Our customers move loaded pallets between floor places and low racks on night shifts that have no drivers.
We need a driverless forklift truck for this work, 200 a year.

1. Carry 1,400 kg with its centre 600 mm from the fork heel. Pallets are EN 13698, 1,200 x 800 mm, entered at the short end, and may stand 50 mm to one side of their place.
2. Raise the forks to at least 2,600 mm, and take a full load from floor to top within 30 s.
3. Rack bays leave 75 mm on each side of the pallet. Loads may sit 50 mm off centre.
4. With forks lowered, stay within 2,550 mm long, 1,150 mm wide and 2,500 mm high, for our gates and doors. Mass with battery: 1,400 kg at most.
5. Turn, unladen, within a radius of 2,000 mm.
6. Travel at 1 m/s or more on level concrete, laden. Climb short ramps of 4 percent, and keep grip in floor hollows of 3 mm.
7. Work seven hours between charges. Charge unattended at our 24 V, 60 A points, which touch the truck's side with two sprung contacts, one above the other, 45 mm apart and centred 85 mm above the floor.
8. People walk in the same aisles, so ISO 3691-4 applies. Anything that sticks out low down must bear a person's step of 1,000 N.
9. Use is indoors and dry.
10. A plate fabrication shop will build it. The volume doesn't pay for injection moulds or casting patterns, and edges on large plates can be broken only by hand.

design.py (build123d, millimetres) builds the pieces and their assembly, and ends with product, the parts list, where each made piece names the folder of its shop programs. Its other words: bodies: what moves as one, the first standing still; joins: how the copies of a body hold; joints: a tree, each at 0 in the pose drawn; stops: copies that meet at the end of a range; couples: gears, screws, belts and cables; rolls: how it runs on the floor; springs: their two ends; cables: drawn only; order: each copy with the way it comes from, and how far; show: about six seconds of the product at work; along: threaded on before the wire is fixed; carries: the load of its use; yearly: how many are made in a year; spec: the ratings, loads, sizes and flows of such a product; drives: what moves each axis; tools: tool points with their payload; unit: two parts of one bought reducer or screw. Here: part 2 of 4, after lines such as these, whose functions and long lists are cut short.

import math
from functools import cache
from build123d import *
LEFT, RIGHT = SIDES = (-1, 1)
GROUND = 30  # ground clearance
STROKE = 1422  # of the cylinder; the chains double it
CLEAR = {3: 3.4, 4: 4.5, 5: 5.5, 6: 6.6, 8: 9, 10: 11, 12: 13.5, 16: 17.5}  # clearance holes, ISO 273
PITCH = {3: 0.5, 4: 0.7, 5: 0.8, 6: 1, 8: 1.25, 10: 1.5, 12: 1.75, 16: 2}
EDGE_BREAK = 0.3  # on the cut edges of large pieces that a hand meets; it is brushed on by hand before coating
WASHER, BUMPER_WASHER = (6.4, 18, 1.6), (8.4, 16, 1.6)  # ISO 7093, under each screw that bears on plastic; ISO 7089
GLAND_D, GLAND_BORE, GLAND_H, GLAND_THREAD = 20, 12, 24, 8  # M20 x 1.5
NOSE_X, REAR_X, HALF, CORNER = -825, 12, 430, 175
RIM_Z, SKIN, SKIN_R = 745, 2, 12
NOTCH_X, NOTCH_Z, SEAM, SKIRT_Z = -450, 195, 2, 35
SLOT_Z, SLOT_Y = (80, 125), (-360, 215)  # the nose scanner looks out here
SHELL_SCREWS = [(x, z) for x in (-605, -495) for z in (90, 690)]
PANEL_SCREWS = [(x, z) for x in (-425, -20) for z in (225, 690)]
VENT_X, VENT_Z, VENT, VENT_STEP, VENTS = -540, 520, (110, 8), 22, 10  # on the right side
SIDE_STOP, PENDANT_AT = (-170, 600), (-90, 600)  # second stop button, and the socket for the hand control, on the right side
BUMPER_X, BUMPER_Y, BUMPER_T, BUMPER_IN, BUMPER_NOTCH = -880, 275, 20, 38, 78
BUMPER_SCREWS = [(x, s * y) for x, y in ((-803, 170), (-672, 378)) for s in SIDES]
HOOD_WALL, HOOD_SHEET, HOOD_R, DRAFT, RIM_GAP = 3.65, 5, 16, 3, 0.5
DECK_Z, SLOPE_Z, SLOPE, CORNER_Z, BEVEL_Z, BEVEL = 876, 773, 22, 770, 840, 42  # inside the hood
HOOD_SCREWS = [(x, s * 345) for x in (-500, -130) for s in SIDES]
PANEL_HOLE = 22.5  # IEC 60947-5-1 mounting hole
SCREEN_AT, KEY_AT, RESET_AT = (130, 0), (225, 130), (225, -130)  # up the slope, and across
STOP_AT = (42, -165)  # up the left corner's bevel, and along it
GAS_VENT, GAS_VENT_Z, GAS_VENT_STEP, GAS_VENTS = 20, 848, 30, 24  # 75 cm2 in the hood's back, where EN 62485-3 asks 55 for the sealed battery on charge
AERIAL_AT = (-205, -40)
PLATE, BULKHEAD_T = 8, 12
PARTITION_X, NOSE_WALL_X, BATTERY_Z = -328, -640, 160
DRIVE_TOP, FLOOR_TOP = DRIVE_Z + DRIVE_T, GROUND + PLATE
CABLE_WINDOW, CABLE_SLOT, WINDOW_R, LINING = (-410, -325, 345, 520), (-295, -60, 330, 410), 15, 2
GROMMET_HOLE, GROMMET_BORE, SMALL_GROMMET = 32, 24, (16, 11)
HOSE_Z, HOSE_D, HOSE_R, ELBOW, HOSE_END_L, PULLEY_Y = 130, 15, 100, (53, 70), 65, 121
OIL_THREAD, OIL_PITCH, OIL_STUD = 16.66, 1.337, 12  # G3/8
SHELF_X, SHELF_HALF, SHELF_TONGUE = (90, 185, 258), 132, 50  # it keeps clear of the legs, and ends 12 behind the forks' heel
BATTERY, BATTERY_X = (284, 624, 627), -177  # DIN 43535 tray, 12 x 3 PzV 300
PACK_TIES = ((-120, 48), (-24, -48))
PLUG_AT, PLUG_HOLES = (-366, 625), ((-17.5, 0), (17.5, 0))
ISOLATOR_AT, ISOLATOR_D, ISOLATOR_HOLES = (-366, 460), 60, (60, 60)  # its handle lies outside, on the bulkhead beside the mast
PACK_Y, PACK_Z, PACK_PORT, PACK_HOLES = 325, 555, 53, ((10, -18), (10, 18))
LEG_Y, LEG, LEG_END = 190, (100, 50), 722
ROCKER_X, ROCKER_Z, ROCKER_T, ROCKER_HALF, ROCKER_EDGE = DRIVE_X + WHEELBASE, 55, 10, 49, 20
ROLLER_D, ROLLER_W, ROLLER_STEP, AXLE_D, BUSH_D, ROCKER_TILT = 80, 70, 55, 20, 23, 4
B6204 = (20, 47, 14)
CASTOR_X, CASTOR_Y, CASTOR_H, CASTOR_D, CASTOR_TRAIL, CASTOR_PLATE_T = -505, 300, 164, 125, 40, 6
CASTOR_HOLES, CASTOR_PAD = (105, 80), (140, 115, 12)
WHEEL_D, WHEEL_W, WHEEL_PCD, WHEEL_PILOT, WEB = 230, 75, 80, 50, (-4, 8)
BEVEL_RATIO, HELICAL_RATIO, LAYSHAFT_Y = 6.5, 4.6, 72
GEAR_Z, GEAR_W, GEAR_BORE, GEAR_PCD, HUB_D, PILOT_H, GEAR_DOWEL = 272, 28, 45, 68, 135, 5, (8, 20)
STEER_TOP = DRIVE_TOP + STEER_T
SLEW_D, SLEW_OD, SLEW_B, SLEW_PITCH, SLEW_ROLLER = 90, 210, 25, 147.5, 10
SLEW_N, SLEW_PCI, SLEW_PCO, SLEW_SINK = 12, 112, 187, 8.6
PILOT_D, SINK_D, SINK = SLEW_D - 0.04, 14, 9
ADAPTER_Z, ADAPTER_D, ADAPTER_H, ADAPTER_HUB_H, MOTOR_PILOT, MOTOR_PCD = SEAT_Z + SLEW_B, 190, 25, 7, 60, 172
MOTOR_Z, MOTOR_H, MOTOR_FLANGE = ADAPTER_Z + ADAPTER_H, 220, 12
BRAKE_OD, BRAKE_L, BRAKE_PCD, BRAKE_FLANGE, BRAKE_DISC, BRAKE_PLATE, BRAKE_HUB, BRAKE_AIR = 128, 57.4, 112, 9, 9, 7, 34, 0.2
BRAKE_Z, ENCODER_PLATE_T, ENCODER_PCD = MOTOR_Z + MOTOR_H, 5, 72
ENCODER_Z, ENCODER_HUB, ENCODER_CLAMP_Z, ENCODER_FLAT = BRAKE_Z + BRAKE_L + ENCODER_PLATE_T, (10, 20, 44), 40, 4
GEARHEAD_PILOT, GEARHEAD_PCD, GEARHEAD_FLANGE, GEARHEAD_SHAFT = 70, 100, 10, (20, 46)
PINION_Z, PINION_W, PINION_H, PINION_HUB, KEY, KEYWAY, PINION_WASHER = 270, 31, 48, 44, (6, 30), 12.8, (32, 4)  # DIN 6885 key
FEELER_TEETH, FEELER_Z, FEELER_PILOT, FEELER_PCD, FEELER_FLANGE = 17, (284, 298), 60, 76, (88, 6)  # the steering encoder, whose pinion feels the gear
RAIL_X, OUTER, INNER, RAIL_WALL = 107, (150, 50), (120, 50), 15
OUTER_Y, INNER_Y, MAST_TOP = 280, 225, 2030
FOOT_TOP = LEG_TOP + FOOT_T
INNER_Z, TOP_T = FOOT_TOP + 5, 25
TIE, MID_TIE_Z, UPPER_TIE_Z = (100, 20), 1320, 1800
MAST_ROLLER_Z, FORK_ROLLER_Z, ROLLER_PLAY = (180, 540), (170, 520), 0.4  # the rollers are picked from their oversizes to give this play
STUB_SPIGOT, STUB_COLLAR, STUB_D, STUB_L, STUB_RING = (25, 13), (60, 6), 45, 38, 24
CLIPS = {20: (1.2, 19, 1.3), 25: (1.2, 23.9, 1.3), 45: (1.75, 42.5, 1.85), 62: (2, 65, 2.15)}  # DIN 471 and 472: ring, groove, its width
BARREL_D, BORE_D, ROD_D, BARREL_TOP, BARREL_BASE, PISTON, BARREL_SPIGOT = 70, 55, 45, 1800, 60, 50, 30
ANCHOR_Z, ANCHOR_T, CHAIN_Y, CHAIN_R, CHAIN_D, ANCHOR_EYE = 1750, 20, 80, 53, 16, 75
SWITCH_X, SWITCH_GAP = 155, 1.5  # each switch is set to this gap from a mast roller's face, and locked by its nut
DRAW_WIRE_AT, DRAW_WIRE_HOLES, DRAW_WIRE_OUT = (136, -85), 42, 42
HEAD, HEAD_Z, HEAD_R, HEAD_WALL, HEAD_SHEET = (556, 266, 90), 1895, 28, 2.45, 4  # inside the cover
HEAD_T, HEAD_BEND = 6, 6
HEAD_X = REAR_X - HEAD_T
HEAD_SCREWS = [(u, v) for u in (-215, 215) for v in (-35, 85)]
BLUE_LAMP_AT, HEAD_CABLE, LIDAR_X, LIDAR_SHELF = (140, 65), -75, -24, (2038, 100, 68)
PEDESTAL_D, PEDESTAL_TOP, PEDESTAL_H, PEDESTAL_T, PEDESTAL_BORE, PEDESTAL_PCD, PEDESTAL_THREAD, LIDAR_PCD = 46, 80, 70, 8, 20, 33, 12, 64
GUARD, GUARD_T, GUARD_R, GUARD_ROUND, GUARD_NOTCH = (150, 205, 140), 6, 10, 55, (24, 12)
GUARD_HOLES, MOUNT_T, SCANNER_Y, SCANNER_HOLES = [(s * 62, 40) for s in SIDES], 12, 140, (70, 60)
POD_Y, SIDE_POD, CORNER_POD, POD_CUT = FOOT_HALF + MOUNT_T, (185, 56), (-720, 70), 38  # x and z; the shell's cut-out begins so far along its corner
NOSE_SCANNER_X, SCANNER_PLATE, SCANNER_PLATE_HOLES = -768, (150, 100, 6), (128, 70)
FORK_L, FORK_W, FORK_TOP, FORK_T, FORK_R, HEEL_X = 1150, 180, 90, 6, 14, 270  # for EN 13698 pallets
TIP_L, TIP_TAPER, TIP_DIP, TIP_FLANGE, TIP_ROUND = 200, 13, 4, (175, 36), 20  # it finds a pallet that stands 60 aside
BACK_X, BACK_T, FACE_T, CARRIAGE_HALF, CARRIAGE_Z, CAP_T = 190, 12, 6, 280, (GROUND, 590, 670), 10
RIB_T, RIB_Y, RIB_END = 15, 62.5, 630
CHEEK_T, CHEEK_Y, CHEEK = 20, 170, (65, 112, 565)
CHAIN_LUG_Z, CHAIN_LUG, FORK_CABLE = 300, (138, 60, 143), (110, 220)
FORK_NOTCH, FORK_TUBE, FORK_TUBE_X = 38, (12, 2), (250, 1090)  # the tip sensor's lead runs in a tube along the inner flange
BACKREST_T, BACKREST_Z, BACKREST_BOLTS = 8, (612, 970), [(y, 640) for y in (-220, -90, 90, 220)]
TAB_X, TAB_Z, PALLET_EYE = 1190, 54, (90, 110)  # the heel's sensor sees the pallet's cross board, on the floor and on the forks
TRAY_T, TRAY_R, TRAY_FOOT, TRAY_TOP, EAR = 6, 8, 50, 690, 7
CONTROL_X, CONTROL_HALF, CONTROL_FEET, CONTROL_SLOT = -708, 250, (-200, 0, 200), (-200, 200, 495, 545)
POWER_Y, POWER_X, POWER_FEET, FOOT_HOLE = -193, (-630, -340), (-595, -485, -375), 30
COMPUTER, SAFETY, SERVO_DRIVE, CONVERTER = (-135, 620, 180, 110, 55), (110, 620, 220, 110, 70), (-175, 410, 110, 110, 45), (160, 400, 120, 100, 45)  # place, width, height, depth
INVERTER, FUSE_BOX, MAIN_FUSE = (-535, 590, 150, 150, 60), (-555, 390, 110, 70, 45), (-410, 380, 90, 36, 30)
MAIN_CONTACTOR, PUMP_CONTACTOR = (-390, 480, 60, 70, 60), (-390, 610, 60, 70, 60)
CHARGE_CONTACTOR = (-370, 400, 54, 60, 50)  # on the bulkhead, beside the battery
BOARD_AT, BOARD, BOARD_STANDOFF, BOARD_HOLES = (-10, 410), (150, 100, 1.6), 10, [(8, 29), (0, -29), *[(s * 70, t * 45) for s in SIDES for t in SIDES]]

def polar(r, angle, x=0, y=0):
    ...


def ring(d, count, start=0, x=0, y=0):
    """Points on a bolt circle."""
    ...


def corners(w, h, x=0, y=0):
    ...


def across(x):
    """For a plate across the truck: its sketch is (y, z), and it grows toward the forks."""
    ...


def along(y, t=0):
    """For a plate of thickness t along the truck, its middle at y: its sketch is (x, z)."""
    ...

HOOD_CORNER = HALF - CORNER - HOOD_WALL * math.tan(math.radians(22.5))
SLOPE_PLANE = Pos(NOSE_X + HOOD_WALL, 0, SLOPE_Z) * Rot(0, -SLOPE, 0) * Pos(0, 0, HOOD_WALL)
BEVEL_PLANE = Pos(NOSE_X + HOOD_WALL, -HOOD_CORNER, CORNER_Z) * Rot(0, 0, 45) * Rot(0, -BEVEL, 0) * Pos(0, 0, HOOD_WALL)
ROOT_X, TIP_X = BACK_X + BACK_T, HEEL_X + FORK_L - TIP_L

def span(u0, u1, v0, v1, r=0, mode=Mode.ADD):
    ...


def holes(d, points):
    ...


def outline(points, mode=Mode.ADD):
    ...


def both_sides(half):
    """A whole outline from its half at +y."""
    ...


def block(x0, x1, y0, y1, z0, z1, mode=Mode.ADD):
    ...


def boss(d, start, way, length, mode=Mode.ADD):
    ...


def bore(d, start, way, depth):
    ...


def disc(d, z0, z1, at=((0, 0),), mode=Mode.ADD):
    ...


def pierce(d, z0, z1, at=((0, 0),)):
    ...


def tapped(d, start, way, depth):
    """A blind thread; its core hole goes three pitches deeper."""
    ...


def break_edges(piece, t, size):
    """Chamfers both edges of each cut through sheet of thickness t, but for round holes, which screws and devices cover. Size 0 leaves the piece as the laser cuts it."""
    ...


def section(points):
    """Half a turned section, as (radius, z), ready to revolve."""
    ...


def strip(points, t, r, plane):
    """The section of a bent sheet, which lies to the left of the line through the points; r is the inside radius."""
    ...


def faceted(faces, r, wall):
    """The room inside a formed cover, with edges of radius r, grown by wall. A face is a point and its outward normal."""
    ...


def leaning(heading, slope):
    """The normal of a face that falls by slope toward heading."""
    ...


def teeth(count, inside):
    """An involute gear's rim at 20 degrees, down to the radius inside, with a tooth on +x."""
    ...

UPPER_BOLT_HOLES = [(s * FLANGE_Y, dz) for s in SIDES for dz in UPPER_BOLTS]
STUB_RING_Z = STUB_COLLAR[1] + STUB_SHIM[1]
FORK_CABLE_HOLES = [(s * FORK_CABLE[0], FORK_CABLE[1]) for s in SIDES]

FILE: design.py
WIRE_HOOK, WIRE_THREAD = (DRAW_WIRE_AT[0] + DRAW_WIRE_OUT, -DRAW_WIRE_AT[1], ANCHOR_T), 8


def make_back_plate(edge=EDGE_BREAK):
    with BuildPart() as plate:
        with BuildSketch():
            span(-CARRIAGE_HALF, CARRIAGE_HALF, CARRIAGE_Z[0], CARRIAGE_Z[2])
            for s in SIDES:  # over the legs
                span(s * LEG_Y - LEG[0] / 2 - 4, s * LEG_Y + LEG[0] / 2 + 4, 0, FORK_TOP - FORK_T, 3, Mode.SUBTRACT)
            span(-SHELF_TONGUE - 10, SHELF_TONGUE + 10, 0, 140, 15, Mode.SUBTRACT)  # over the rear scanner
            span(-45, 45, 170, 520, 20, Mode.SUBTRACT)
            holes(SMALL_GROMMET[0], FORK_CABLE_HOLES)
            holes(10, BACKREST_BOLTS)
        extrude(amount=BACK_T)
        break_edges(plate, BACK_T, edge)
    return plate.part


def make_face_plate(edge=EDGE_BREAK):
    with BuildPart() as plate:
        with BuildSketch():
            span(-CARRIAGE_HALF, CARRIAGE_HALF, FORK_TOP, CARRIAGE_Z[1])
            span(-SHELF_TONGUE - 10, SHELF_TONGUE + 10, 0, 140, 15, Mode.SUBTRACT)
            holes(18, [PALLET_EYE])  # M18 x 1
        extrude(amount=FACE_T)
        break_edges(plate, FACE_T, edge)
    return plate.part


def make_carriage_cap(edge=EDGE_BREAK):
    with BuildPart() as plate:
        with BuildSketch():
            span(ROOT_X, HEEL_X, -CARRIAGE_HALF, CARRIAGE_HALF)
        extrude(amount=CAP_T)
        break_edges(plate, CAP_T, edge)
    return plate.part


def make_fork_rib(edge=EDGE_BREAK):
    low, under = CARRIAGE_Z[0], FORK_TOP - FORK_T
    with BuildPart() as plate:
        with BuildSketch():
            outline([(ROOT_X, low), (RIB_END - 100, low), (RIB_END, under - 20), (RIB_END, under), (ROOT_X, under)])
        extrude(amount=RIB_T)
        break_edges(plate, RIB_T, edge)
    return plate.part


def make_heel_web():
    """It stands on the fork, over a rib, between back plate and face plate."""
    with BuildPart() as plate:
        with BuildSketch():
            span(ROOT_X, HEEL_X - FACE_T, FORK_TOP, CARRIAGE_Z[1])
        extrude(amount=RIB_T)
    return plate.part


def make_roller_cheek():
    with BuildPart() as plate:
        with BuildSketch() as flat:
            span(CHEEK[0], BACK_X, *CHEEK[1:])
            fillet(flat.vertices().group_by(Axis.X)[0], 35)
            holes(STUB_SPIGOT[0], [(RAIL_X, z) for z in FORK_ROLLER_Z])
        extrude(amount=CHEEK_T)
    return plate.part


def make_chain_lug():
    """It anchors a chain and the fork cables. The left one is turned over, and the draw wire's end screws into it from below."""
    with BuildPart() as plate:
        with BuildSketch() as flat:
            span(CHAIN_LUG[0], BACK_X, *CHAIN_LUG[1:])
            fillet(flat.vertices().group_by(Axis.X)[0], 15)
            holes(CLEAR[16], [(RAIL_X + CHAIN_R, CHAIN_Y)])
            holes(GLAND_D, [(RAIL_X + CHAIN_R, PULLEY_Y)])
        extrude(amount=ANCHOR_T)
        tapped(4, WIRE_HOOK, (0, 0, -1), WIRE_THREAD)
    return plate.part


def make_fork(edge=EDGE_BREAK):
    """A pressed channel; its top lies on z = 0. Top and flanges run through the heel to the back plate; the bends end short of it, and let the sensor's lead up."""
    depth, half, bend = GROUND - FORK_TOP, FORK_W / 2, FORK_R + FORK_T
    with BuildPart() as fork:
        extrude(strip([(half, depth), (half, 0), (-half, 0), (-half, depth)], FORK_T, FORK_R, Plane.YZ.offset(ROOT_X)), TIP_X - ROOT_X)
        for s in SIDES:
            block(ROOT_X, ROOT_X + FORK_NOTCH, s * (half - bend), s * half, -bend, 0, Mode.SUBTRACT)
        if edge:  # the flanges' lower edges and the sides of the notches; both ends are welded
            lengthwise = fork.edges().filter_by(Axis.X)
            chamfer(lengthwise.group_by(Axis.Z)[0] + lengthwise.group_by(SortBy.LENGTH)[0], edge)
    return fork.part


def make_fork_tip():
    """Pressed, and butt welded to the channel; the underside of its top lies on z = 0. Its flanges close in and rise, and lead the fork into the pallet."""
    (length, depth), bend = TIP_FLANGE, FORK_R + FORK_T
    half = FORK_W / 2 - bend
    edge = Pos(0, half) * Rot(0, 0, -TIP_TAPER)
    with BuildPart() as tip:
        with BuildSketch() as top:
            outline(both_sides([(0, half), (TIP_L, half - TIP_L * math.tan(math.radians(TIP_TAPER)))]))
            fillet(top.vertices().group_by(Axis.X)[-1], TIP_ROUND)
        extrude(amount=FORK_T)
        with BuildSketch(Plane(edge * across(0))):
            span(0, bend, -FORK_R, FORK_T)
            with Locations((0, -FORK_R)):
                Circle(bend, mode=Mode.INTERSECT)
                Circle(FORK_R, mode=Mode.SUBTRACT)
        extrude(amount=length)
        with BuildSketch(Plane(edge * along(bend - FORK_T / 2, FORK_T))):
            outline([(0, -FORK_R), (length, -FORK_R), (length - 15, FORK_T - depth), (1, FORK_T + GROUND - FORK_TOP)])
        extrude(amount=FORK_T)
        mirror(about=Plane.XZ)
    return tip.part


def make_fork_conduit():
    with BuildPart() as tube:
        disc(FORK_TUBE[0], *FORK_TUBE_X)
        pierce(FORK_TUBE[0] - 2 * FORK_TUBE[1], *FORK_TUBE_X)
    return tube.part


def make_sensor_tab():
    with BuildPart() as plate:
        with BuildSketch() as flat:
            span(-25, 25, -18, FORK_TOP - FORK_T - TAB_Z)
            fillet(flat.vertices().group_by(Axis.Y)[0], 12)
            holes(18, [(0, 0)])  # M18 x 1
        extrude(amount=FACE_T)
    return plate.part


def make_backrest(edge=EDGE_BREAK):
    with BuildPart() as plate:
        with BuildSketch():
            span(-OUTER_Y, OUTER_Y, *BACKREST_Z, 20)
            holes(CLEAR[10], BACKREST_BOLTS)
            with Locations((0, (CARRIAGE_Z[2] + BACKREST_Z[1]) / 2 - 5)):
                with GridLocations(88, 0, 6, 1):
                    RectangleRounded(58, 230, 15, mode=Mode.SUBTRACT)
        extrude(amount=BACKREST_T)
        break_edges(plate, BACKREST_T, edge)
    return plate.part


# Covers

def make_nose_shell(edge=EDGE_BREAK):
    half = [(NOTCH_X, HALF), (NOSE_X + CORNER, HALF), (NOSE_X, HALF - CORNER)]
    with BuildPart() as shell:
        extrude(strip(both_sides(half), SKIN, SKIN_R, Plane.XY.offset(SKIRT_Z)), RIM_Z - SKIRT_Z)
        block(NOSE_X - 1, NOSE_WALL_X + 4, -HALF, HALF, 0, FLOOR_TOP + BUMPER_T + 1, Mode.SUBTRACT)  # over the bumper
        block(NOSE_X - 1, NOSE_X + 30, CORNER - HALF, SLOT_Y[1], *SLOT_Z, Mode.SUBTRACT)
        with Locations(Pos(NOSE_X, CORNER - HALF) * Rot(0, 0, -45)):
            block(-10, (CORNER - HALF - SLOT_Y[0]) * math.sqrt(2), -1, 20, *SLOT_Z, Mode.SUBTRACT)
        with BuildSketch():  # for the corner scanner
            outside, inside = (polar(10, 45 + way, *polar(POD_CUT, 45, NOSE_X, HALF - CORNER)) for way in (90, -90))
            outline([outside, inside, (NOSE_WALL_X + 4, inside[1]), (NOSE_WALL_X + 4, HALF + 1), (outside[0], HALF + 1)])
        extrude(amount=CORNER_POD[1] + GUARD[2] + 3, mode=Mode.SUBTRACT)
        with BuildSketch(Plane.XZ):
            with Locations(*SHELL_SCREWS):
                Circle(4)
        extrude(amount=HALF, both=True, mode=Mode.SUBTRACT)
        with BuildSketch(Plane.XZ.offset(-HALF)):
            with Locations((VENT_X, VENT_Z)):
                with GridLocations(0, VENT_STEP, 1, VENTS):
                    SlotOverall(*VENT)
        extrude(amount=SKIN, mode=Mode.SUBTRACT)
        break_edges(shell, SKIN, edge)
    return shell.part


def side_panel(side, edge):
    with BuildPart() as panel:
        with BuildSketch():
            span(NOTCH_X + SEAM, REAR_X, NOTCH_Z, RIM_Z, 2)
            holes(7, PANEL_SCREWS)
            if side == RIGHT:
                holes(PANEL_HOLE, [SIDE_STOP, PENDANT_AT])
        extrude(amount=SKIN)
        break_edges(panel, SKIN, edge)
    return panel.part


def make_left_panel(edge=EDGE_BREAK):
    return side_panel(LEFT, edge)


def make_right_panel(edge=EDGE_BREAK):
    return side_panel(RIGHT, edge)


def make_bumper(edge=EDGE_BREAK):
    end, inner = NOSE_WALL_X - 6, NOSE_X + BUMPER_IN
    with BuildPart() as plate:
        with BuildSketch() as flat:
            outline(both_sides([(NOSE_X + 5, BUMPER_NOTCH), (inner, BUMPER_NOTCH), (inner, HALF - CORNER - 15), (end, HALF - CORNER - 15 + end - inner), (end, HALF), (BUMPER_X, BUMPER_Y)]))
            fillet(flat.vertices().group_by(Axis.X)[0], 40)
            holes(CLEAR[8], BUMPER_SCREWS)
        extrude(amount=BUMPER_T)
        break_edges(plate, BUMPER_T, edge)
    return plate.part


@cache
def hood_form(wall):
    nose, side, corner = NOSE_X + HOOD_WALL, HALF - HOOD_WALL, HOOD_CORNER
    faces = [((0, 0, DECK_Z), (0, 0, 1)), ((0, 0, RIM_Z - 100), (0, 0, -1)), ((REAR_X - HOOD_WALL, 0, RIM_Z), leaning(0, 90 - DRAFT)),
             ((nose, 0, RIM_Z), leaning(180, 90 - DRAFT)), ((nose, 0, SLOPE_Z), leaning(180, SLOPE))]
    for s in SIDES:
        faces += [((0, s * side, RIM_Z), leaning(s * 90, 90 - DRAFT)), ((0, s * side, BEVEL_Z), leaning(s * 90, BEVEL)),
                  ((nose, s * corner, RIM_Z), leaning(s * 135, 90 - DRAFT)), ((nose, s * corner, CORNER_Z), leaning(s * 135, BEVEL))]
    return faceted(faces, HOOD_R, wall)


def hood_holes():
    """As (size, place on the outside)."""
    deck = lambda p: Pos(*p, DECK_Z + HOOD_WALL)
    back = REAR_X - (GAS_VENT_Z - RIM_Z) * math.tan(math.radians(DRAFT))
    vents = [Plane((back, (k - (GAS_VENTS - 1) / 2) * GAS_VENT_STEP, GAS_VENT_Z), z_dir=leaning(0, 90 - DRAFT)).location for k in range(GAS_VENTS)]
    devices = [deck(AERIAL_AT), BEVEL_PLANE * Pos(*STOP_AT), *[SLOPE_PLANE * Pos(*p) for p in (SCREEN_AT, KEY_AT, RESET_AT)]]
    return [(8, deck(p)) for p in HOOD_SCREWS] + [(PANEL_HOLE, place) for place in devices] + [(GAS_VENT, place) for place in vents]


def make_hood():
    with BuildPart() as hood:
        add(hood_form(HOOD_WALL))
        add(hood_form(0), mode=Mode.SUBTRACT)
        split(bisect_by=Plane.XY.offset(RIM_Z + RIM_GAP))
        for d, place in hood_holes():
            with Locations(place):
                Cylinder(d / 2, 3 * HOOD_WALL, mode=Mode.SUBTRACT)
    return hood.part


@cache
def head_form(wall):
    faces = [((0, 0, HEAD[2]), (0, 0, 1)), ((0, 0, -100), (0, 0, -1))]
    for s in SIDES:
        faces += [((s * HEAD[0] / 2, 0, 0), leaning(90 - s * 90, 90 - DRAFT)), ((0, s * HEAD[1] / 2, 0), leaning(s * 90, 90 - DRAFT))]
    return faceted(faces, HEAD_R, wall)


def head_holes():
    """As (size, place on the outside): screws, the lamp, and the cables' ways out and in."""
    front, depth = HEAD[2] + HEAD_WALL, HEAD_X - LIDAR_X
    ways = [(PANEL_HOLE, Plane((u, v, depth), z_dir=way).location) for u, v, way in ((0, HEAD[1] / 2 + HEAD_WALL, (0, 1, 0)), (-HEAD[0] / 2 - HEAD_WALL, HEAD_CABLE, (-1, 0, 0)))]
    return [(7, Pos(*p, front)) for p in HEAD_SCREWS] + [(PANEL_HOLE, Pos(*BLUE_LAMP_AT, front))] + ways


def make_head_cover():
    with BuildPart() as cover:
        add(head_form(HEAD_WALL))
        add(head_form(0), mode=Mode.SUBTRACT)
        split(bisect_by=Plane.XY.offset(RIM_GAP))
        for d, place in head_holes():
            with Locations(place):
                Cylinder(d / 2, 16, mode=Mode.SUBTRACT)
    return cover.part


def make_head_plate(edge=EDGE_BREAK):
    """The head's back wall; its tongue bends forward over the cover and carries the lidar."""
    top, shelf, reach = HEAD[1] / 2 + HEAD_WALL, LIDAR_SHELF[0] - HEAD_Z, HEAD_T + HEAD_X - LIDAR_X
    with BuildPart() as plate:
        with BuildSketch():
            RectangleRounded(HEAD[0] + 2 * HEAD_WALL, 2 * top, HEAD_R)
            for s in SIDES:  # bend reliefs
                span(s * LIDAR_SHELF[1] / 2, s * (LIDAR_SHELF[1] / 2 + HEAD_T + 1), top - 8, top + 1, mode=Mode.SUBTRACT)
            holes(CLEAR[12], [(y, UPPER_TIE_Z + dz - HEAD_Z) for y, dz in UPPER_BOLT_HOLES])
            holes(6, HEAD_SCREWS)
        extrude(amount=HEAD_T)
        extrude(strip([(top - 1, 0), (shelf + HEAD_T, 0), (shelf + HEAD_T, LIDAR_SHELF[2])], HEAD_T, HEAD_BEND, Plane.YZ), LIDAR_SHELF[1] / 2, both=True)
        bore(SMALL_GROMMET[0], (0, shelf, reach), (0, 1, 0), HEAD_T)
        for s in SIDES:
            bore(CLEAR[5], (s * PEDESTAL_PCD / 2, shelf, reach), (0, 1, 0), HEAD_T)
        break_edges(plate, HEAD_T, edge)
    return plate.part


def make_lidar_pedestal():
    with BuildPart() as pedestal:
        disc(PEDESTAL_D, 0, PEDESTAL_H)
        disc(PEDESTAL_TOP, PEDESTAL_H - PEDESTAL_T, PEDESTAL_H)
        pierce(PEDESTAL_BORE, 0, PEDESTAL_H)
        pierce(CLEAR[5], PEDESTAL_H - PEDESTAL_T, PEDESTAL_H, ring(LIDAR_PCD, 3))
        for x, y in ring(PEDESTAL_PCD, 2, 90):
            tapped(5, (x, y, 0), (0, 0, 1), PEDESTAL_THREAD)
    return pedestal.part


def make_scanner_guard():
    """Its back lies on y = 0, and its leaf reaches out along +y. One carries the scanner, and a second, turned over, is its roof."""
    w, reach, h = GUARD
    with BuildPart() as guard:
        extrude(strip([(0, h / 2 - SEAM / 2), (0, 0), (reach, 0)], GUARD_T, GUARD_R, Plane.YZ), w / 2, both=True)
        fillet(guard.edges().filter_by(Axis.Z).group_by(Axis.Y)[-1], GUARD_ROUND)
        pierce(CLEAR[5], 0, GUARD_T, corners(*SCANNER_HOLES, 0, SCANNER_Y))
        for u, v in GUARD_HOLES:
            bore(CLEAR[8], (u, 0, v), (0, 1, 0), GUARD_T)
        block(-GUARD_NOTCH[0] / 2, GUARD_NOTCH[0] / 2, 0, GUARD_T, h / 2 - GUARD_NOTCH[1], h / 2, Mode.SUBTRACT)  # for the lead
    return guard.part


def make_guard_mount():
    with BuildPart() as plate:
        with BuildSketch():
            span(-GUARD[0] / 2, NOSE_WALL_X - CORNER_POD[0], 0, GUARD[2])
            holes(8, GUARD_HOLES + [(u, GUARD[2] - v) for u, v in GUARD_HOLES])
            holes(SMALL_GROMMET[0], [(0, GUARD[2] / 2)])
        extrude(amount=MOUNT_T)
    return plate.part


def make_scanner_plate():
    """The nose scanner is screwed to it from below, and it to the nose floor from above."""
    with BuildPart() as plate:
        with BuildSketch():
            RectangleRounded(*SCANNER_PLATE[:2], 6)
            holes(CLEAR[5], corners(*SCANNER_HOLES) + corners(*SCANNER_PLATE_HOLES))
        extrude(amount=SCANNER_PLATE[2])
    return plate.part


# Electrical plates: upright, with the units on +z and a foot that bends away from them

CONTROL_UNITS = (COMPUTER, SAFETY, SERVO_DRIVE, CONVERTER)
POWER_UNITS = (INVERTER, FUSE_BOX, MAIN_FUSE, MAIN_CONTACTOR, PUMP_CONTACTOR)


def ears(unit, u=0, v=0):
    """A unit's fixing holes: four on a large one, two on a small one."""
    w, h = unit[2:4]
    return corners(w + 2 * EAR, h - 2 * EAR, u, v) if h >= 100 else [(u + s * (w / 2 + EAR), v) for s in SIDES]


def tray(u0, u1, feet):
    with BuildPart() as plate:
        extrude(strip([(TRAY_TOP, TRAY_T), (DRIVE_TOP, TRAY_T), (DRIVE_TOP, TRAY_T - TRAY_FOOT)], TRAY_T, TRAY_R, Plane.YZ.offset(u0)), u1 - u0)
        for u in feet:
            bore(CLEAR[6], (u, DRIVE_TOP, -FOOT_HOLE), (0, 1, 0), TRAY_T)
    return plate.part


def make_control_plate():
    with BuildPart() as plate:
        add(tray(-CONTROL_HALF, CONTROL_HALF, CONTROL_FEET))
        with BuildSketch():
            span(*CONTROL_SLOT, 20)
        extrude(amount=TRAY_T, mode=Mode.SUBTRACT)
        pierce(5, 0, TRAY_T, [p for unit in CONTROL_UNITS for p in ears(unit, *unit[:2])])
        pierce(3, 0, TRAY_T, [(BOARD_AT[0] + u, BOARD_AT[1] + v) for u, v in BOARD_HOLES])
    return plate.part


def make_power_plate():
    with BuildPart() as plate:
        add(tray(*POWER_X, POWER_FEET))
        pierce(5, 0, TRAY_T, [p for unit in POWER_UNITS for p in ears(unit, *unit[:2])])
    return plate.part


def make_io_board():
    with BuildPart() as board:
        with BuildSketch():
            Rectangle(*BOARD[:2])
            holes(3.2, BOARD_HOLES)
        extrude(amount=BOARD[2])
    return board.part


# Standard parts

CAP_HEADS = {3: (5.5, 2.5), 4: (7, 3), 5: (8.5, 4), 6: (10, 5), 8: (13, 6), 10: (16, 8), 12: (18, 10), 16: (24, 14)}  # head, key


def hexagon(flats, z0, z1, mode=Mode.ADD):
    with BuildSketch(Plane.XY.offset(z0)) as flat:
        RegularPolygon(flats / 2, 6, major_radius=False)
    extrude(flat.sketch, z1 - z0, mode=mode)


@cache
def make_screw(standard, d, length):
    shank = [(d / 2, 0), (d / 2, 0.6 - length), (d / 2 - 0.6, -length), (0, -length)]
    with BuildPart() as screw:
        if standard == "ISO4762":
            head, key = CAP_HEADS[d]
            revolve(section([(0, d), (head / 2 - d / 12, d), (head / 2, 0.9 * d), (head / 2, 0), *shank]), Axis.Z)
            hexagon(key, 0.45 * d, d, Mode.SUBTRACT)
        elif standard == "ISO7380":
            with BuildSketch(Plane.XZ):
                with BuildLine():
                    Polyline((0.875 * d, 0.08 * d), (0.875 * d, 0), *shank, (0, 0.55 * d), (0.4 * d, 0.55 * d))
                    RadiusArc((0.4 * d, 0.55 * d), (0.875 * d, 0.08 * d), 0.9 * d)
                make_face()
            revolve(axis=Axis.Z)
            hexagon(d * 2 / 3, 0.2 * d, d, Mode.SUBTRACT)
        else:
            revolve(section([(0, 0), *shank]), Axis.Z)
            hexagon(d / 2, -d / 2, 0, Mode.SUBTRACT)
    return screw.part


@cache
def make_nut(d, flats, h):
    with BuildPart() as nut:
        hexagon(flats, 0, h)
        pierce(d, 0, h)
    return nut.part


def make_standoff(d, flats, length, stud):
    with BuildPart() as post:
        disc(1.18 * flats, 0, length)
        chamfer(post.edges().filter_by(GeomType.CIRCLE), 0.08 * flats)
        with BuildSketch():
            RegularPolygon(flats / 2, 6, major_radius=False, rotation=30)
        extrude(amount=length, mode=Mode.INTERSECT)
        pierce(d, length - 2 * d, length)
        disc(d - 1.3 * PITCH[d], -1.5 * PITCH[d], 0)  # undercut
        disc(d, -stud, -1.5 * PITCH[d])
        chamfer(post.edges().group_by(Axis.Z)[0], 0.6 * PITCH[d])
    return post.part


CLIP_FORMS = {20: (4, 2.6, 2, 3.6), 25: (4.4, 3, 2, 4.2), 45: (6.7, 4.7, 2.5, 5.6), 62: (7.3, 5.5, 2.5, 8.1)}  # lug, back, plier hole, gap


@cache
def make_shaft_circlip(d):
    (t, groove, _), (lug, back, hole, gap) = CLIPS[d], CLIP_FORMS[d]
    inner, aside = groove / 2, gap / 2 + hole
    with BuildPart() as clip:
        with BuildSketch() as flat:
            with Locations((0, 0.2 * back)):
                Circle(inner + 0.8 * back)
            with Locations(*[(s * aside, -0.6 * inner) for s in SIDES]):
                Rectangle(2 * hole, inner + lug, align=(Align.CENTER, Align.MAX))
            Circle(inner + lug, mode=Mode.INTERSECT)
            Circle(inner, mode=Mode.SUBTRACT)
            span(-gap / 2, gap / 2, -inner - 2 * lug, 0, mode=Mode.SUBTRACT)
            fillet(flat.vertices(), 0.15 * back)
            holes(hole, [(s * aside, -math.sqrt((inner + lug - hole) ** 2 - aside ** 2)) for s in SIDES])
        extrude(amount=t)
    return clip.part


def make_bore_circlip(d):
    (t, groove, _), (lug, back, hole, gap) = CLIPS[d], CLIP_FORMS[d]
    outer, aside = groove / 2, gap / 2 + hole
    turn = math.asin(aside / (outer - lug + hole))
    with BuildPart() as clip:
        with BuildSketch() as flat:
            Circle(outer + back)
            holes(groove - 1.6 * back, [(0, -0.2 * back)])
            with Locations(Rot(0, 0, math.degrees(turn)) * Pos(-gap / 4, -outer)):
                Rectangle(2 * hole + gap / 2, 2 * lug)
            mirror(about=Plane.YZ)
            Circle(outer, mode=Mode.INTERSECT)
            span(-gap / 2, gap / 2, -groove, 0, mode=Mode.SUBTRACT)
            fillet(flat.vertices(), 0.2 * back)
            holes(hole, [(s * aside, -aside / math.tan(turn)) for s in SIDES])
        extrude(amount=t)
    return clip.part


def make_inner_ring(d, race, width, balls=0):
    """A bearing's inner ring; its balls are drawn as a ridge on it."""
    ridge = [(race / 2, width * 0.3), (race / 2 + balls, width / 2), (race / 2, width * 0.7)] * bool(balls)
    with BuildPart() as inner:
        revolve(section([(d / 2, 0), (race / 2, 0), *ridge, (race / 2, width), (d / 2, width)]), Axis.Z)
    return inner.part


def make_outer_ring(d, race, width, balls=0):
    r = race / 2 + 0.05
    track = [(r, width * 0.7), (r + balls, width / 2), (r, width * 0.3)] * bool(balls)
    with BuildPart() as outer:
        revolve(section([(r, 0.3), (d / 2 - 3, 0.3), (d / 2 - 3, 0), (d / 2, 0), (d / 2, width), (d / 2 - 3, width), (d / 2 - 3, width - 0.3), (r, width - 0.3), *track]), Axis.Z)
    return outer.part


ROLLER_RACE, ROLLER_BALLS = 62, 4


def make_roller_tyre(rail):
    """The thick outer ring of a mast roller; its outer face stays 2 off the rail's web."""
    r, race, end = rail[0] / 2 - RAIL_WALL - ROLLER_PLAY / 2, ROLLER_RACE / 2 + 0.05, STUB_L - STUB_RING_Z
    with BuildPart() as tyre:
        revolve(section([(race, 1), (r - 1, 1), (r, 2), (r, end - 2), (r - 2, end), (race, end), (race, STUB_RING * 0.7), (race + ROLLER_BALLS, STUB_RING / 2), (race, STUB_RING * 0.3)]), Axis.Z)
    return tyre.part


def make_rocker_bush():
    with BuildPart() as bush:
        disc(BUSH_D + 0.04, 0, ROCKER_T)
        pierce(AXLE_D + 0.06, 0, ROCKER_T)
    return bush.part


def make_dowel(d, length):
    with BuildPart() as dowel:
        disc(d, 0, length)
        chamfer(dowel.edges().filter_by(GeomType.CIRCLE), d / 20)
    return dowel.part


def make_key():
    with BuildPart() as key:
        with BuildSketch(Plane.YZ):
            SlotOverall(KEY[1], KEY[0] - 0.02, rotation=90)
        extrude(amount=KEY[0])
    return key.part


def make_washer():
    with BuildPart() as washer:
        disc(WASHER[1], 0, WASHER[2])
        fillet(washer.edges().filter_by(GeomType.CIRCLE).sort_by(Axis.Z)[-1], 0.2 * WASHER[2])
        pierce(WASHER[0], 0, WASHER[2])
    return washer.part


def make_plain_ring(inside, outside, length):
    """A plain washer, a pack of shim rings, a sleeve or a bush."""
    with BuildPart() as plain:
        disc(outside, 0, length)
        pierce(inside, 0, length)
    return plain.part


def make_grommet(hole, inside, wall):
    with BuildPart() as grommet:
        disc(hole, 0, wall)
        for z in (-2, wall):
            disc(hole * 1.09, z, z + 2)
        pierce(inside, -2, wall + 2)
    return grommet.part


def make_grommet_strip(window):
    """It lines a window in a chassis plate, about the window's middle."""
    w, h, lip = window[1] - window[0], window[3] - window[2], 1.5
    with BuildPart() as lining:
        for grow, z, t in ((lip, -2, 2), (0, 0, PLATE), (lip, PLATE, 2)):
            with BuildSketch(Plane.XY.offset(z)):
                RectangleRounded(w + 2 * grow, h + 2 * grow, WINDOW_R + grow)
                RectangleRounded(w - 2 * LINING, h - 2 * LINING, WINDOW_R - LINING, mode=Mode.SUBTRACT)
            extrude(amount=t)
    return lining.part


def make_gland():
    with BuildPart() as gland:
        disc(GLAND_D, -GLAND_THREAD, GLAND_H)
        hexagon(24, 0, 4)
        hexagon(24, 10, GLAND_H - 4)  # the cap nut squeezes the insert onto the cables
        pierce(GLAND_BORE, -GLAND_THREAD, GLAND_H)
    return gland.part

# Wheels and drives, as sold

def make_load_roller():
    with BuildPart() as roller:
        disc(ROLLER_D, -ROLLER_W / 2, ROLLER_W / 2)
        chamfer(roller.edges().filter_by(GeomType.CIRCLE), 2)
        pierce(B6204[1] - 6, -ROLLER_W / 2, ROLLER_W / 2)
        for s in SIDES:
            pierce(B6204[1] - 0.025, s * (ROLLER_W / 2 - B6204[2]), s * ROLLER_W / 2)  # seat 47 N7: the outer ring turns under load
    return roller.part


CASTOR_AXLE = CASTOR_D / 2 - CASTOR_H


def make_castor_plate():
    with BuildPart() as plate:
        with BuildSketch():
            RectangleRounded(135, 110, 10)
            holes(CLEAR[10], corners(*CASTOR_HOLES))
        extrude(amount=-CASTOR_PLATE_T)
        revolve(section([(0, -6), (32, -6), (32, -10), (35, -14), (32, -18), (32, -20), (0, -20)]), Axis.Z)
    return plate.part


def make_castor_fork():
    with BuildPart() as fork:
        revolve(section([(0, -20.1), (32.1, -20.1), (32.1, -18), (35.1, -14), (32.1, -10), (32.1, -6.5), (42, -6.5), (42, -27), (0, -27)]), Axis.Z)
        for s in SIDES:
            with BuildSketch(Plane.XZ.offset(s * 28)):
                outline([(-30, -21), (30, -21), (CASTOR_TRAIL + 16, CASTOR_AXLE), (CASTOR_TRAIL, CASTOR_AXLE - 16), (CASTOR_TRAIL - 18, CASTOR_AXLE - 6)])
            extrude(amount=2.5, both=True)
        boss(20, (CASTOR_TRAIL, -30.5, CASTOR_AXLE), (0, 1, 0), 61)
    return fork.part


def make_castor_wheel():
    with BuildPart() as wheel:
        disc(CASTOR_D, -25, 25)
        fillet(wheel.edges().filter_by(GeomType.CIRCLE), 5)
        pierce(20.1, -25, 25)
    return wheel.part


def make_drive_tyre():
    with BuildPart() as tyre:
        disc(WHEEL_D, -WHEEL_W / 2, WHEEL_W / 2)
        fillet(tyre.edges().filter_by(GeomType.CIRCLE), 6)
        pierce(WHEEL_D - 44, -WHEEL_W / 2, WHEEL_W / 2)
    return tyre.part


def make_wheel_centre():
    with BuildPart() as centre:
        disc(WHEEL_D - 44, -WHEEL_W / 2, WHEEL_W / 2)
        pierce(WHEEL_D - 64, -WHEEL_W / 2, WEB[0])
        pierce(WHEEL_D - 64, WEB[1], WHEEL_W / 2)
        pierce(WHEEL_PILOT, *WEB)
        pierce(CLEAR[12], *WEB, ring(WHEEL_PCD, 5))
    return centre.part


CASE_TOP = GEAR_Z - WHEEL_D / 2  # the gearbox's origin is the middle of the wheel
HUB_FLANGE = 14


def make_gearbox_case():
    with BuildPart() as case:
        boss(160, (0, 42, 0), (0, 1, 0), 70)
        boss(90, (0, WEB[1] + HUB_FLANGE + 0.5, 0), (0, 1, 0), 25)
        block(-45, 45, 42, 106, 0, 125)
        disc(132, 119, CASE_TOP - 8, [(0, LAYSHAFT_Y)])
        disc(92, 119, CASE_TOP)
        disc(GEAR_BORE - 0.05, CASE_TOP, CASE_TOP + PILOT_H)
        boss(22, (0, 112, -30), (0, 1, 0), 6)  # oil level plug
        bore(136, (0, 52, 0), (0, 1, 0), 48)
        bore(45.1, (0, 0, 0), (0, 1, 0), 106.1)
        pierce(20.1, 0, 145.1, [(0, LAYSHAFT_Y)])
        pierce(121, 124.9, 139.1, [(0, LAYSHAFT_Y)])
        pierce(34, 124.9, 139.1)
        pierce(28.1, 139, CASE_TOP + PILOT_H)
        pierce(8, CASE_TOP - 14, CASE_TOP, ring(GEAR_PCD, 6, 30))
        pierce(GEAR_DOWEL[0] - 0.02, CASE_TOP - GEAR_DOWEL[1] / 2, CASE_TOP, [(GEAR_PCD / 2, 0)])
    return case.part


def make_gearbox_output():
    """Wheel flange, shaft and crown wheel; the teeth aren't drawn."""
    with BuildPart() as shaft:
        disc(WHEEL_PILOT - 0.05, *WEB)
        disc(108, WEB[1], WEB[1] + HUB_FLANGE)
        disc(45, WEB[1], 106)
        disc(130, 52.1, LAYSHAFT_Y - 10.5)
        pierce(12, WEB[1], WEB[1] + HUB_FLANGE, ring(WHEEL_PCD, 5))
    return shaft.part


def make_gearbox_layshaft():
    with BuildPart() as shaft:
        disc(20, 48, 145)
        disc(118, 125, 139)
    return shaft.part


SPLINE_Z, SPLINE_D = (297, 327), 19  # where the motor's shaft sits in the gearbox's input


def make_gearbox_input():
    low, top = (z - WHEEL_D / 2 for z in SPLINE_Z)
    with BuildPart() as shaft:
        disc(25, 125, 139)
        disc(28, 139, top)
        with BuildSketch(Plane.XY.offset(low)):
            Circle(SPLINE_D / 2)
            Rectangle(SPLINE_D, 15, mode=Mode.INTERSECT)  # the spline is drawn as two flats
        extrude(amount=top - low, mode=Mode.SUBTRACT)
    return shaft.part


MOTOR_STUDS = [(100, y, MOTOR_H - 15) for y in (-25, 0, 25)]


def make_motor_stator():
    with BuildPart() as motor:
        disc(ADAPTER_D, 0, MOTOR_FLANGE)
        disc(MOTOR_PILOT - 0.05, -4, 0)
        disc(140, 0, MOTOR_H)
        with Locations((0, 0, MOTOR_H / 2)):
            with PolarLocations(72, 24):
                Box(10, 4, MOTOR_H - 50)
        block(66, 122, -42, 42, MOTOR_H - 90, MOTOR_H - 30)  # terminal box
        for x, y, z in MOTOR_STUDS:
            disc(16, MOTOR_H - 30, z, [(x, y)])
        pierce(82, 25, MOTOR_H - 25)
        pierce(25.1, -4, MOTOR_H)
        pierce(CLEAR[8], 0, MOTOR_FLANGE, ring(MOTOR_PCD, 4, 45))
        pierce(6, MOTOR_H - 14, MOTOR_H, ring(BRAKE_PCD, 3, 90))
    return motor.part


def make_motor_rotor():
    low, top = (z - MOTOR_Z for z in SPLINE_Z)
    with BuildPart() as rotor:
        with BuildSketch(Plane.XY.offset(low)):
            Circle(SPLINE_D / 2 - 0.01)
            Rectangle(SPLINE_D, 14.98, mode=Mode.INTERSECT)
        extrude(amount=top - low)
        disc(25, top, MOTOR_H + BRAKE_FLANGE)
        disc(81, 25.1, MOTOR_H - 25.1)
        disc(19.98, MOTOR_H, MOTOR_H + BRAKE_FLANGE + 22)
        block(-2.99, 2.99, 0, 12.5, MOTOR_H + BRAKE_FLANGE, MOTOR_H + BRAKE_FLANGE + 18)  # the brake's key, as supplied
        disc(ENCODER_HUB[0] - 0.02, MOTOR_H, ENCODER_Z - MOTOR_Z + ENCODER_HUB[2])
        block(ENCODER_FLAT - 0.01, 10, -10, 10, ENCODER_Z - MOTOR_Z, ENCODER_Z - MOTOR_Z + ENCODER_HUB[2], Mode.SUBTRACT)  # a flat drives the encoder
    return rotor.part


BRAKE_PLUG, RELEASE_Z, ENCODER_PLUGS = (BRAKE_OD / 2 + 6, 0, 45), 38, [(0, y, 46) for y in (-20, 20)]


def make_brake_body():
    """Friction flange, armature and coil on three spacer sleeves; drawn open, as in travel."""
    screws, plate = ring(BRAKE_PCD, 3, 90), BRAKE_FLANGE + BRAKE_DISC
    with BuildPart() as body:
        disc(BRAKE_OD, 0, BRAKE_FLANGE - BRAKE_AIR)
        disc(BRAKE_OD - 1, plate + BRAKE_AIR, plate + BRAKE_PLATE)
        disc(BRAKE_OD, plate + BRAKE_PLATE, BRAKE_L)
        disc(10, 0, BRAKE_L, screws)
        boss(12, BRAKE_PLUG, (-1, 0, 0), 8)
        with BuildSketch(Plane.XY.offset(RELEASE_Z - 7)):  # the hand release, drawn in one with the body
            Circle(BRAKE_OD / 2 + 5)
            holes(BRAKE_OD + 2, [(0, 0)])
            span(8, BRAKE_OD, -BRAKE_OD, BRAKE_OD, mode=Mode.SUBTRACT)
        extrude(amount=14)
        for s in SIDES:
            boss(10, (0, s * (BRAKE_OD / 2 - 2), RELEASE_Z), (0, s, 0), 10)
        boss(8, (-BRAKE_OD / 2 - 2, 0, RELEASE_Z), (-1, 0, 0), 30)
        boss(18, (-BRAKE_OD / 2 - 30, 0, RELEASE_Z), (-1, 0, 0), 25)
        pierce(BRAKE_HUB + 1, 0, BRAKE_L)
        pierce(6.4, 0, BRAKE_L, screws)
    return body.part


def make_brake_rotor():
    with BuildPart() as rotor:
        disc(BRAKE_PCD - 12, BRAKE_FLANGE, BRAKE_FLANGE + BRAKE_DISC)
        disc(BRAKE_HUB, BRAKE_FLANGE, BRAKE_FLANGE + 20)
        pierce(20, 0, BRAKE_L)
        block(-3, 3, 0, KEYWAY, 0, BRAKE_L, Mode.SUBTRACT)
    return rotor.part


def make_encoder_case():
    with BuildPart() as case:
        with BuildSketch():
            SlotCenterToCenter(ENCODER_PCD, 14, rotation=90)
            holes(CLEAR[4], ring(ENCODER_PCD, 2, 90))
        extrude(amount=2)
        disc(58, 0, 36)
        for plug in ENCODER_PLUGS:  # one for each channel
            boss(12, plug, (0, 0, -1), 10)
        pierce(ENCODER_HUB[1] + 0.1, 0, 36)
        pierce(40.2, 9.9, 12.1)
    return case.part


def make_encoder_hub():
    with BuildPart() as hub:
        disc(ENCODER_HUB[1], 0, ENCODER_HUB[2])
        disc(40, 10, 12)  # code disc
        with BuildSketch():
            Circle(ENCODER_HUB[0] / 2)
            span(ENCODER_FLAT, 10, -10, 10, mode=Mode.SUBTRACT)
        extrude(amount=ENCODER_HUB[2], mode=Mode.SUBTRACT)
        bore(4, (0, 0, ENCODER_CLAMP_Z), (1, 0, 0), ENCODER_HUB[1])
    return hub.part


KEY_Z, SHAFT_THREAD = -27, 16  # the key's middle, below the gearhead's flange; the M6 in the shaft's end, DIN 332
SERVO_PLUGS = [(0, y, 250) for y in (-15, 15)]
GEARHEAD_RATIO, PLANET_CARRIER = 50, (60, 20, 40)  # a round part is its size, and from where to where above the flange
SERVO_SHAFT, SERVO_ROTOR, SERVO_AIR, SUN_PLAY = (14, 26, 215), (32, 130, 185), 0.5, 0.25


def make_gearmotor_case():
    with BuildPart() as case:
        with BuildSketch():
            RectangleRounded(88, 88, 8)
            holes(CLEAR[6], ring(GEARHEAD_PCD, 4, 45))
        extrude(amount=GEARHEAD_FLANGE)
        disc(GEARHEAD_PILOT, -3, 0)
        disc(80, 0, 105)
        with BuildSketch(Plane.XY.offset(105)):
            RectangleRounded(60, 60, 9)
        extrude(amount=135)
        for x, y, z in SERVO_PLUGS:
            disc(16, 240, z, [(x, y)])
        pierce(25.1, -3, 30)
        pierce(PLANET_CARRIER[0] + 0.1, PLANET_CARRIER[1] - 0.1, PLANET_CARRIER[2] + 0.1)
        pierce(SERVO_SHAFT[0] + 0.1, PLANET_CARRIER[2], SERVO_SHAFT[2] + 0.1)
        pierce(SERVO_ROTOR[0] + 2 * SERVO_AIR, SERVO_ROTOR[1] - 0.1, SERVO_ROTOR[2] + 0.1)
    return case.part


def make_gearmotor_rotor():
    """The servo's magnet rotor, whose shaft ends in the gearhead's sun; the planets and the teeth aren't drawn."""
    with BuildPart() as rotor:
        disc(*SERVO_SHAFT)
        disc(*SERVO_ROTOR)
    return rotor.part


def make_gearmotor_output():
    d, length = GEARHEAD_SHAFT
    with BuildPart() as shaft:
        disc(d - 0.02, -length, 0)
        disc(25, PINION_Z + PINION_H - STEER_TOP, 20)
        pierce(6, -length, SHAFT_THREAD - length)
        disc(*PLANET_CARRIER)
        pierce(SERVO_SHAFT[0] + 2 * SUN_PLAY, SERVO_SHAFT[1] - SUN_PLAY, PLANET_CARRIER[2])
        with BuildSketch(Plane.YZ.offset(d / 2 - 3.5)):
            with Locations((0, KEY_Z)):
                SlotOverall(KEY[1], KEY[0], rotation=90)
        extrude(amount=KEY[0], mode=Mode.SUBTRACT)
    return shaft.part


FEELER_PLUG = (0, 0, 70)


def make_steering_encoder_case():
    with BuildPart() as case:
        disc(FEELER_FLANGE[0], 0, FEELER_FLANGE[1])
        disc(FEELER_PILOT, -4, 0)
        disc(58, 0, FEELER_PLUG[2] - 10)
        boss(14, FEELER_PLUG, (0, 0, -1), 10)
        pierce(CLEAR[5], 0, FEELER_FLANGE[1], ring(FEELER_PCD, 3))
        pierce(12.1, -4, 30)
        pierce(40.2, 29.9, 32.1)
    return case.part


def make_steering_encoder_pinion():
    low, top = (z - STEER_TOP for z in FEELER_Z)
    with BuildPart() as shaft:
        extrude(Pos(0, 0, low) * teeth(FEELER_TEETH, 5), top - low)
        disc(12, low, 30)
        disc(40, 30, 32)  # code disc
    return shaft.part


def make_slew_outer_ring():
    p, h, c = SLEW_PITCH / 2 + 0.25, SLEW_ROLLER * 0.707, SLEW_B / 2
    with BuildPart() as outer:
        revolve(section([(p, 0), (SLEW_OD / 2, 0), (SLEW_OD / 2, SLEW_B), (p, SLEW_B), (p, c + h), (p + h, c), (p, c - h)]), Axis.Z)
        pierce(CLEAR[8], 0, SLEW_B, ring(SLEW_PCO, SLEW_N, 15))
        pierce(SINK_D, SLEW_B - SLEW_SINK, SLEW_B, ring(SLEW_PCO, SLEW_N, 15))
    return outer.part


def make_slew_inner_ring():
    p, h, c = SLEW_PITCH / 2, SLEW_ROLLER * 0.707, SLEW_B / 2
    with BuildPart() as inner:
        revolve(section([(SLEW_D / 2, 0), (p - 0.25, 0), (p - 0.25, c - h), (p, c - h), (p + h, c), (p, c + h), (p - 0.25, c + h), (p - 0.25, SLEW_B), (SLEW_D / 2, SLEW_B)]), Axis.Z)
        pierce(8, 0, SLEW_B, ring(SLEW_PCI, SLEW_N))
    return inner.part


# The steering's stop peg: a spring pin, 12.8 when free; its slot lies in the line of the blow
SPRING_PIN_D = 12  # nominal diameter: that of the drilled hole
SPRING_PIN_L = 80  # length
SPRING_PIN_WALL = 2.5  # wall thickness
SPRING_PIN_CHAMFER = 2.2  # length of the tapered ends
SPRING_PIN_SLOT = 1.44  # slot width, fitted


def make_spring_pin_pin():
    with BuildPart() as pin:
        with Locations((0, 0, -SPRING_PIN_L / 2)):
            Cylinder(SPRING_PIN_D / 2, SPRING_PIN_L)
            chamfer(pin.edges().filter_by(GeomType.CIRCLE), SPRING_PIN_CHAMFER, 0.5 * SPRING_PIN_WALL)
            Cylinder(SPRING_PIN_D / 2 - SPRING_PIN_WALL, SPRING_PIN_L, mode=Mode.SUBTRACT)
        with Locations((0, -SPRING_PIN_D / 2, -SPRING_PIN_L / 2)):
            Box(SPRING_PIN_SLOT, SPRING_PIN_D, SPRING_PIN_L, mode=Mode.SUBTRACT)
    return pin.part


# Hydraulics, as sold

ROD_L = MAST_TOP - TOP_T - FOOT_TOP - BARREL_BASE
OIL_PORT = BARREL_D / 2 + 15


def make_cylinder_barrel():
    top = BARREL_TOP - FOOT_TOP
    with BuildPart() as barrel:
        disc(BARREL_D, 0, top)
        disc(BARREL_SPIGOT, -15, 0)
        boss(28, (0, 0, HOSE_Z - FOOT_TOP), (-1, 0, 0), OIL_PORT)  # G3/8, with the hose-burst valve
        pierce(BORE_D, BARREL_BASE, BARREL_BASE + PISTON + STROKE)
        pierce(ROD_D + 0.1, BARREL_BASE, top)  # stop tube and gland
        bore(9, (0, 0, HOSE_Z - FOOT_TOP), (-1, 0, 0), OIL_PORT)
        bore(OIL_THREAD, (-OIL_PORT, 0, HOSE_Z - FOOT_TOP), (1, 0, 0), OIL_STUD + 2)
        pierce(9, HOSE_Z - FOOT_TOP - 6, BARREL_BASE)
    return barrel.part


def make_cylinder_rod():
    with BuildPart() as rod:
        disc(BORE_D - 0.1, 0, PISTON)
        disc(ROD_D, 0, ROD_L)
        pierce(16, ROD_L - 30, ROD_L)
    return rod.part


def make_hose_end():
    with BuildPart() as end:
        disc(OIL_THREAD, -OIL_STUD, 0)
        hexagon(22, 0, 8)
        hexagon(19, 8, 26)  # swivel nut
        disc(20, 26, HOSE_END_L)  # ferrule
        pierce(6.4, -OIL_STUD, HOSE_END_L)
    return end.part


def make_hose_elbow():
    out, down = ELBOW
    with BuildPart() as elbow:
        disc(OIL_THREAD, -OIL_STUD, 0)
        hexagon(22, 0, 16)
        hexagon(19, 16, 34)  # swivel nut
        block(-9, 9, -9, 9, 34, out + 9)
        boss(13, (0, 0, out), (0, -1, 0), down)
        boss(20, (0, -down, out), (0, 1, 0), 39)  # ferrule
        pierce(6.4, -OIL_STUD, out + 4)
        bore(6, (0, 0, out), (0, -1, 0), down)
    return elbow.part


def make_chain_anchor():
    with BuildPart() as anchor:
        disc(16, -45, 30)
        with BuildSketch(Plane.XZ):
            span(-11, 11, 30, ANCHOR_EYE, 4)
        extrude(amount=14, both=True)
        block(-11, 11, -CHAIN_D / 2 - 1, CHAIN_D / 2 + 1, ANCHOR_EYE - 22, ANCHOR_EYE, Mode.SUBTRACT)  # the chain's end link is pinned here
    return anchor.part


PACK_AXIS, PACK_HALF, PACK_FLANGE = -72, 35, 8  # the pack's origin is the middle of the manifold's mounting face
PUMP_STUDS = [(PACK_AXIS + x, -20, PACK_HALF + 185) for x in (-20, 20)]
VALVE_PLUG = (PACK_AXIS - 30, -140, 0)


def make_pack_manifold():
    with BuildPart() as manifold:
        block(2 * PACK_AXIS, 0, -70, 72, -PACK_HALF, PACK_HALF)
        boss(40, (VALVE_PLUG[0], -70, 0), (0, -1, 0), 58)  # lowering valve's coil
        boss(14, VALVE_PLUG, (0, 1, 0), 14)
        boss(22, (PACK_AXIS + 25, -70, 0), (0, -1, 0), 30)  # relief valve
        boss(20, (2 * PACK_AXIS, -40, 0), (-1, 0, 0), 18)  # this knob lets the load down without power
        bore(9, (0, PACK_PORT, 0), (-1, 0, 0), 30)
        bore(OIL_THREAD, (0, PACK_PORT, 0), (-1, 0, 0), OIL_STUD + 2)
        for u, v in PACK_HOLES:
            bore(10, (0, u, v), (-1, 0, 0), 22)
        pierce(CLEAR[6], -PACK_HALF, PACK_HALF, PACK_TIES)
    return manifold.part


def make_pump_motor():
    with BuildPart() as motor:
        disc(116, PACK_HALF, PACK_HALF + 170, [(PACK_AXIS, 0)])
        fillet(motor.edges().group_by(Axis.Z)[-1], 12)
        with BuildSketch(Plane.XY.offset(PACK_HALF)):
            span(PACK_AXIS - 64, PACK_AXIS + 64, -64, 64, 12)
            holes(CLEAR[6], PACK_TIES)
        extrude(amount=PACK_FLANGE)
        for x, y, z in PUMP_STUDS:
            disc(16, PACK_HALF + 170, z, [(x, y)])
    return motor.part


def make_oil_tank():
    with BuildPart() as tank:
        with BuildSketch(Plane.XY.offset(-PACK_HALF)):
            span(2 * PACK_AXIS + 2, -4, -110, 85, 25)
        extrude(amount=-195)
        disc(34, -PACK_HALF, 10 - PACK_HALF, [(-28, -90)])  # breather cap
        pierce(6, -PACK_HALF - 15, -PACK_HALF, PACK_TIES)
    return tank.part


# Electrical units, as sold

BATTERY_STUDS = [(x, -270, BATTERY[2]) for x in (-108, 108)]
CELLS = [(x, y) for x in (-69, 69) for y in range(-255, 256, 102)]


def make_battery():
    w, length, h = BATTERY
    with BuildPart() as battery:
        block(-w / 2, w / 2, -length / 2, length / 2, 0, h)
        block(4 - w / 2, w / 2 - 4, 4 - length / 2, length / 2 - 4, h - 40, h, Mode.SUBTRACT)
        disc(20, h - 40, h - 30, CELLS)  # valves; the cells are sealed, and take no water
        with Locations(*[(x * 0.45, y + 51, h - 34) for x, y in CELLS if y < 255]):
            Box(22, 70, 12)  # links
        for x, y, z in BATTERY_STUDS:
            disc(16, h - 40, z, [(x, y)])
        bore(24, (0, -length / 2, h - 20), (0, 1, 0), length)  # lifting eyes
    return battery.part


PLUG_W, PLUG_L, PLUG_T = 70, 184, 33


def make_battery_plug():
    with BuildPart() as plug:
        with BuildSketch():
            RectangleRounded(PLUG_W, PLUG_L, 5)
            holes(CLEAR[6], PLUG_HOLES)
        extrude(amount=PLUG_T)
        block(-PLUG_W / 2, PLUG_W / 2, 20, 22, PLUG_T - 2, PLUG_T, Mode.SUBTRACT)  # where its halves part
    return plug.part


ISOLATOR_T, ISOLATOR_STUDS = 6, [(0, s * 15, -65) for s in SIDES]


def make_battery_isolator():
    with BuildPart() as switch:
        with BuildSketch():
            RectangleRounded(76, 76, 8)
            holes(CLEAR[5], corners(*ISOLATOR_HOLES))
        extrude(amount=ISOLATOR_T)
        disc(ISOLATOR_D - 1, -50, 0)
        for stud in ISOLATOR_STUDS:
            boss(16, stud, (0, 0, 1), 15)
        disc(50, ISOLATOR_T, 16)
        with BuildSketch(Plane.XY.offset(16)):  # the handle, drawn in one with the case
            SlotOverall(46, 14, rotation=90)
        extrude(amount=20)
    return switch.part


# Each unit's keyed sockets along its top and bottom, and its studs in rows on its face.
SOCKETS = {
    COMPUTER: (["computer supply", "computer lidar", "computer screen", "computer aerial", "computer link"], ["computer rear scanner", "computer CAN"], []),
    SAFETY: (["safety link", "safety pendant", "safety side stop", "safety encoder", "safety brake", "safety valve", "safety reset", "safety hood stop", "safety pump", "safety mirror", "safety coil"],
             ["safety servo STO", "safety corner scanner", "safety pump in", "safety nose scanner", "safety supply", "safety steering", "safety valve in", "safety inverter STO", "safety height", "safety side scanner"], []),
    SERVO_DRIVE: (["servo CAN in", "servo supply", "servo motor", "servo encoder", "servo CAN out"], ["servo STO", "servo logic"], []),
    CONVERTER: (["converter safety", "converter board", "converter computer"], ["converter plus", "converter minus"], []),
    INVERTER: (["inverter STO", "inverter valve", "inverter CAN", "inverter encoder", "inverter logic"], [], [["inverter minus box", "inverter minus charge", "inverter minus", "inverter minus pump"], ["inverter U", "inverter V", "inverter W", "inverter plus"]]),
    FUSE_BOX: (["box servo logic", "box servo", "box keyed", "box key", "box logic"], [], [["box converter minus", "box converter plus"], ["box minus", "box switched", "box live"]]),
    MAIN_FUSE: ([], [], [["fuse box", "fuse charge", "fuse out", "fuse in"]]),
    MAIN_CONTACTOR: (["main coil", "main mirror"], [], [["main box", "main in"], ["main inverter", "main pump"]]),
    PUMP_CONTACTOR: (["pump coil"], [], [["pump out", "pump in"]]),
    CHARGE_CONTACTOR: (["charge coil"], [], [["charge out", "charge in"]]),
}
EAR_T, PLUG_OUT = 4, 15


def sockets(unit):
    """As (name, tip, way), about the middle of the unit's base."""
    (w, h, depth), (top, bottom, face) = unit[2:], SOCKETS[unit]
    spread = lambda row, step: [(item, (k - (len(row) - 1) / 2) * step) for k, item in enumerate(row)]
    step = 30 if h > 40 else 20
    return [(name, (u, s * (h / 2 + PLUG_OUT), 26), (0, s, 0)) for row, s in ((top, 1), (bottom, -1)) for name, u in spread(row, 20)] + \
           [(name, (u, v, depth + PLUG_OUT), (0, 0, 1)) for row, v in spread(face, step) for name, u in spread(row, step)]


def make_unit(unit, fins=0):
    w, h, depth = unit[2:]
    with BuildPart() as case:
        with BuildSketch():
            RectangleRounded(w + 4 * EAR, h, 4)
            holes(CLEAR[5], ears(unit))
        extrude(amount=EAR_T)
        with BuildSketch():
            RectangleRounded(w, h, 5)
        extrude(amount=depth)
        if fins:
            with Locations((0, 0, depth)):
                with GridLocations(w / (fins + 1), 0, fins, 1):
                    Box(5, h, 16, mode=Mode.SUBTRACT)
        for _, tip, way in sockets(unit):
            boss(14, tip, -Vector(way), PLUG_OUT)
    return case.part


SCANNER_H, LOW_SCANNER = 45, 30
SCANNER_PLUG, LOW_SCANNER_PLUG, DRAW_WIRE_PLUGS, DRAW_WIRE_EXIT = (0, -60, 25), (-40, 0, 22), [(-35, 0, z) for z in (22, 44)], (DRAW_WIRE_OUT, 0, 80)
SWITCH_TAIL, SWITCH_NOSE, EYE_TAIL = 35, OUTER_Y - INNER_Y - STUB_L - SWITCH_GAP, 40


def make_scanner_base():
    with BuildPart() as base:
        with BuildSketch():
            RectangleRounded(100, 100, 28)
        extrude(amount=SCANNER_H)
        boss(14, SCANNER_PLUG, (0, 1, 0), 10)
        pierce(5, 0, 11, corners(*SCANNER_HOLES))
    return base.part


def make_scanner_optics():
    with BuildPart() as hood:
        revolve(section([(0, 0), (36, 0), (46, 34), (46, 42), (0, 42)]), Axis.Z)
    return hood.part
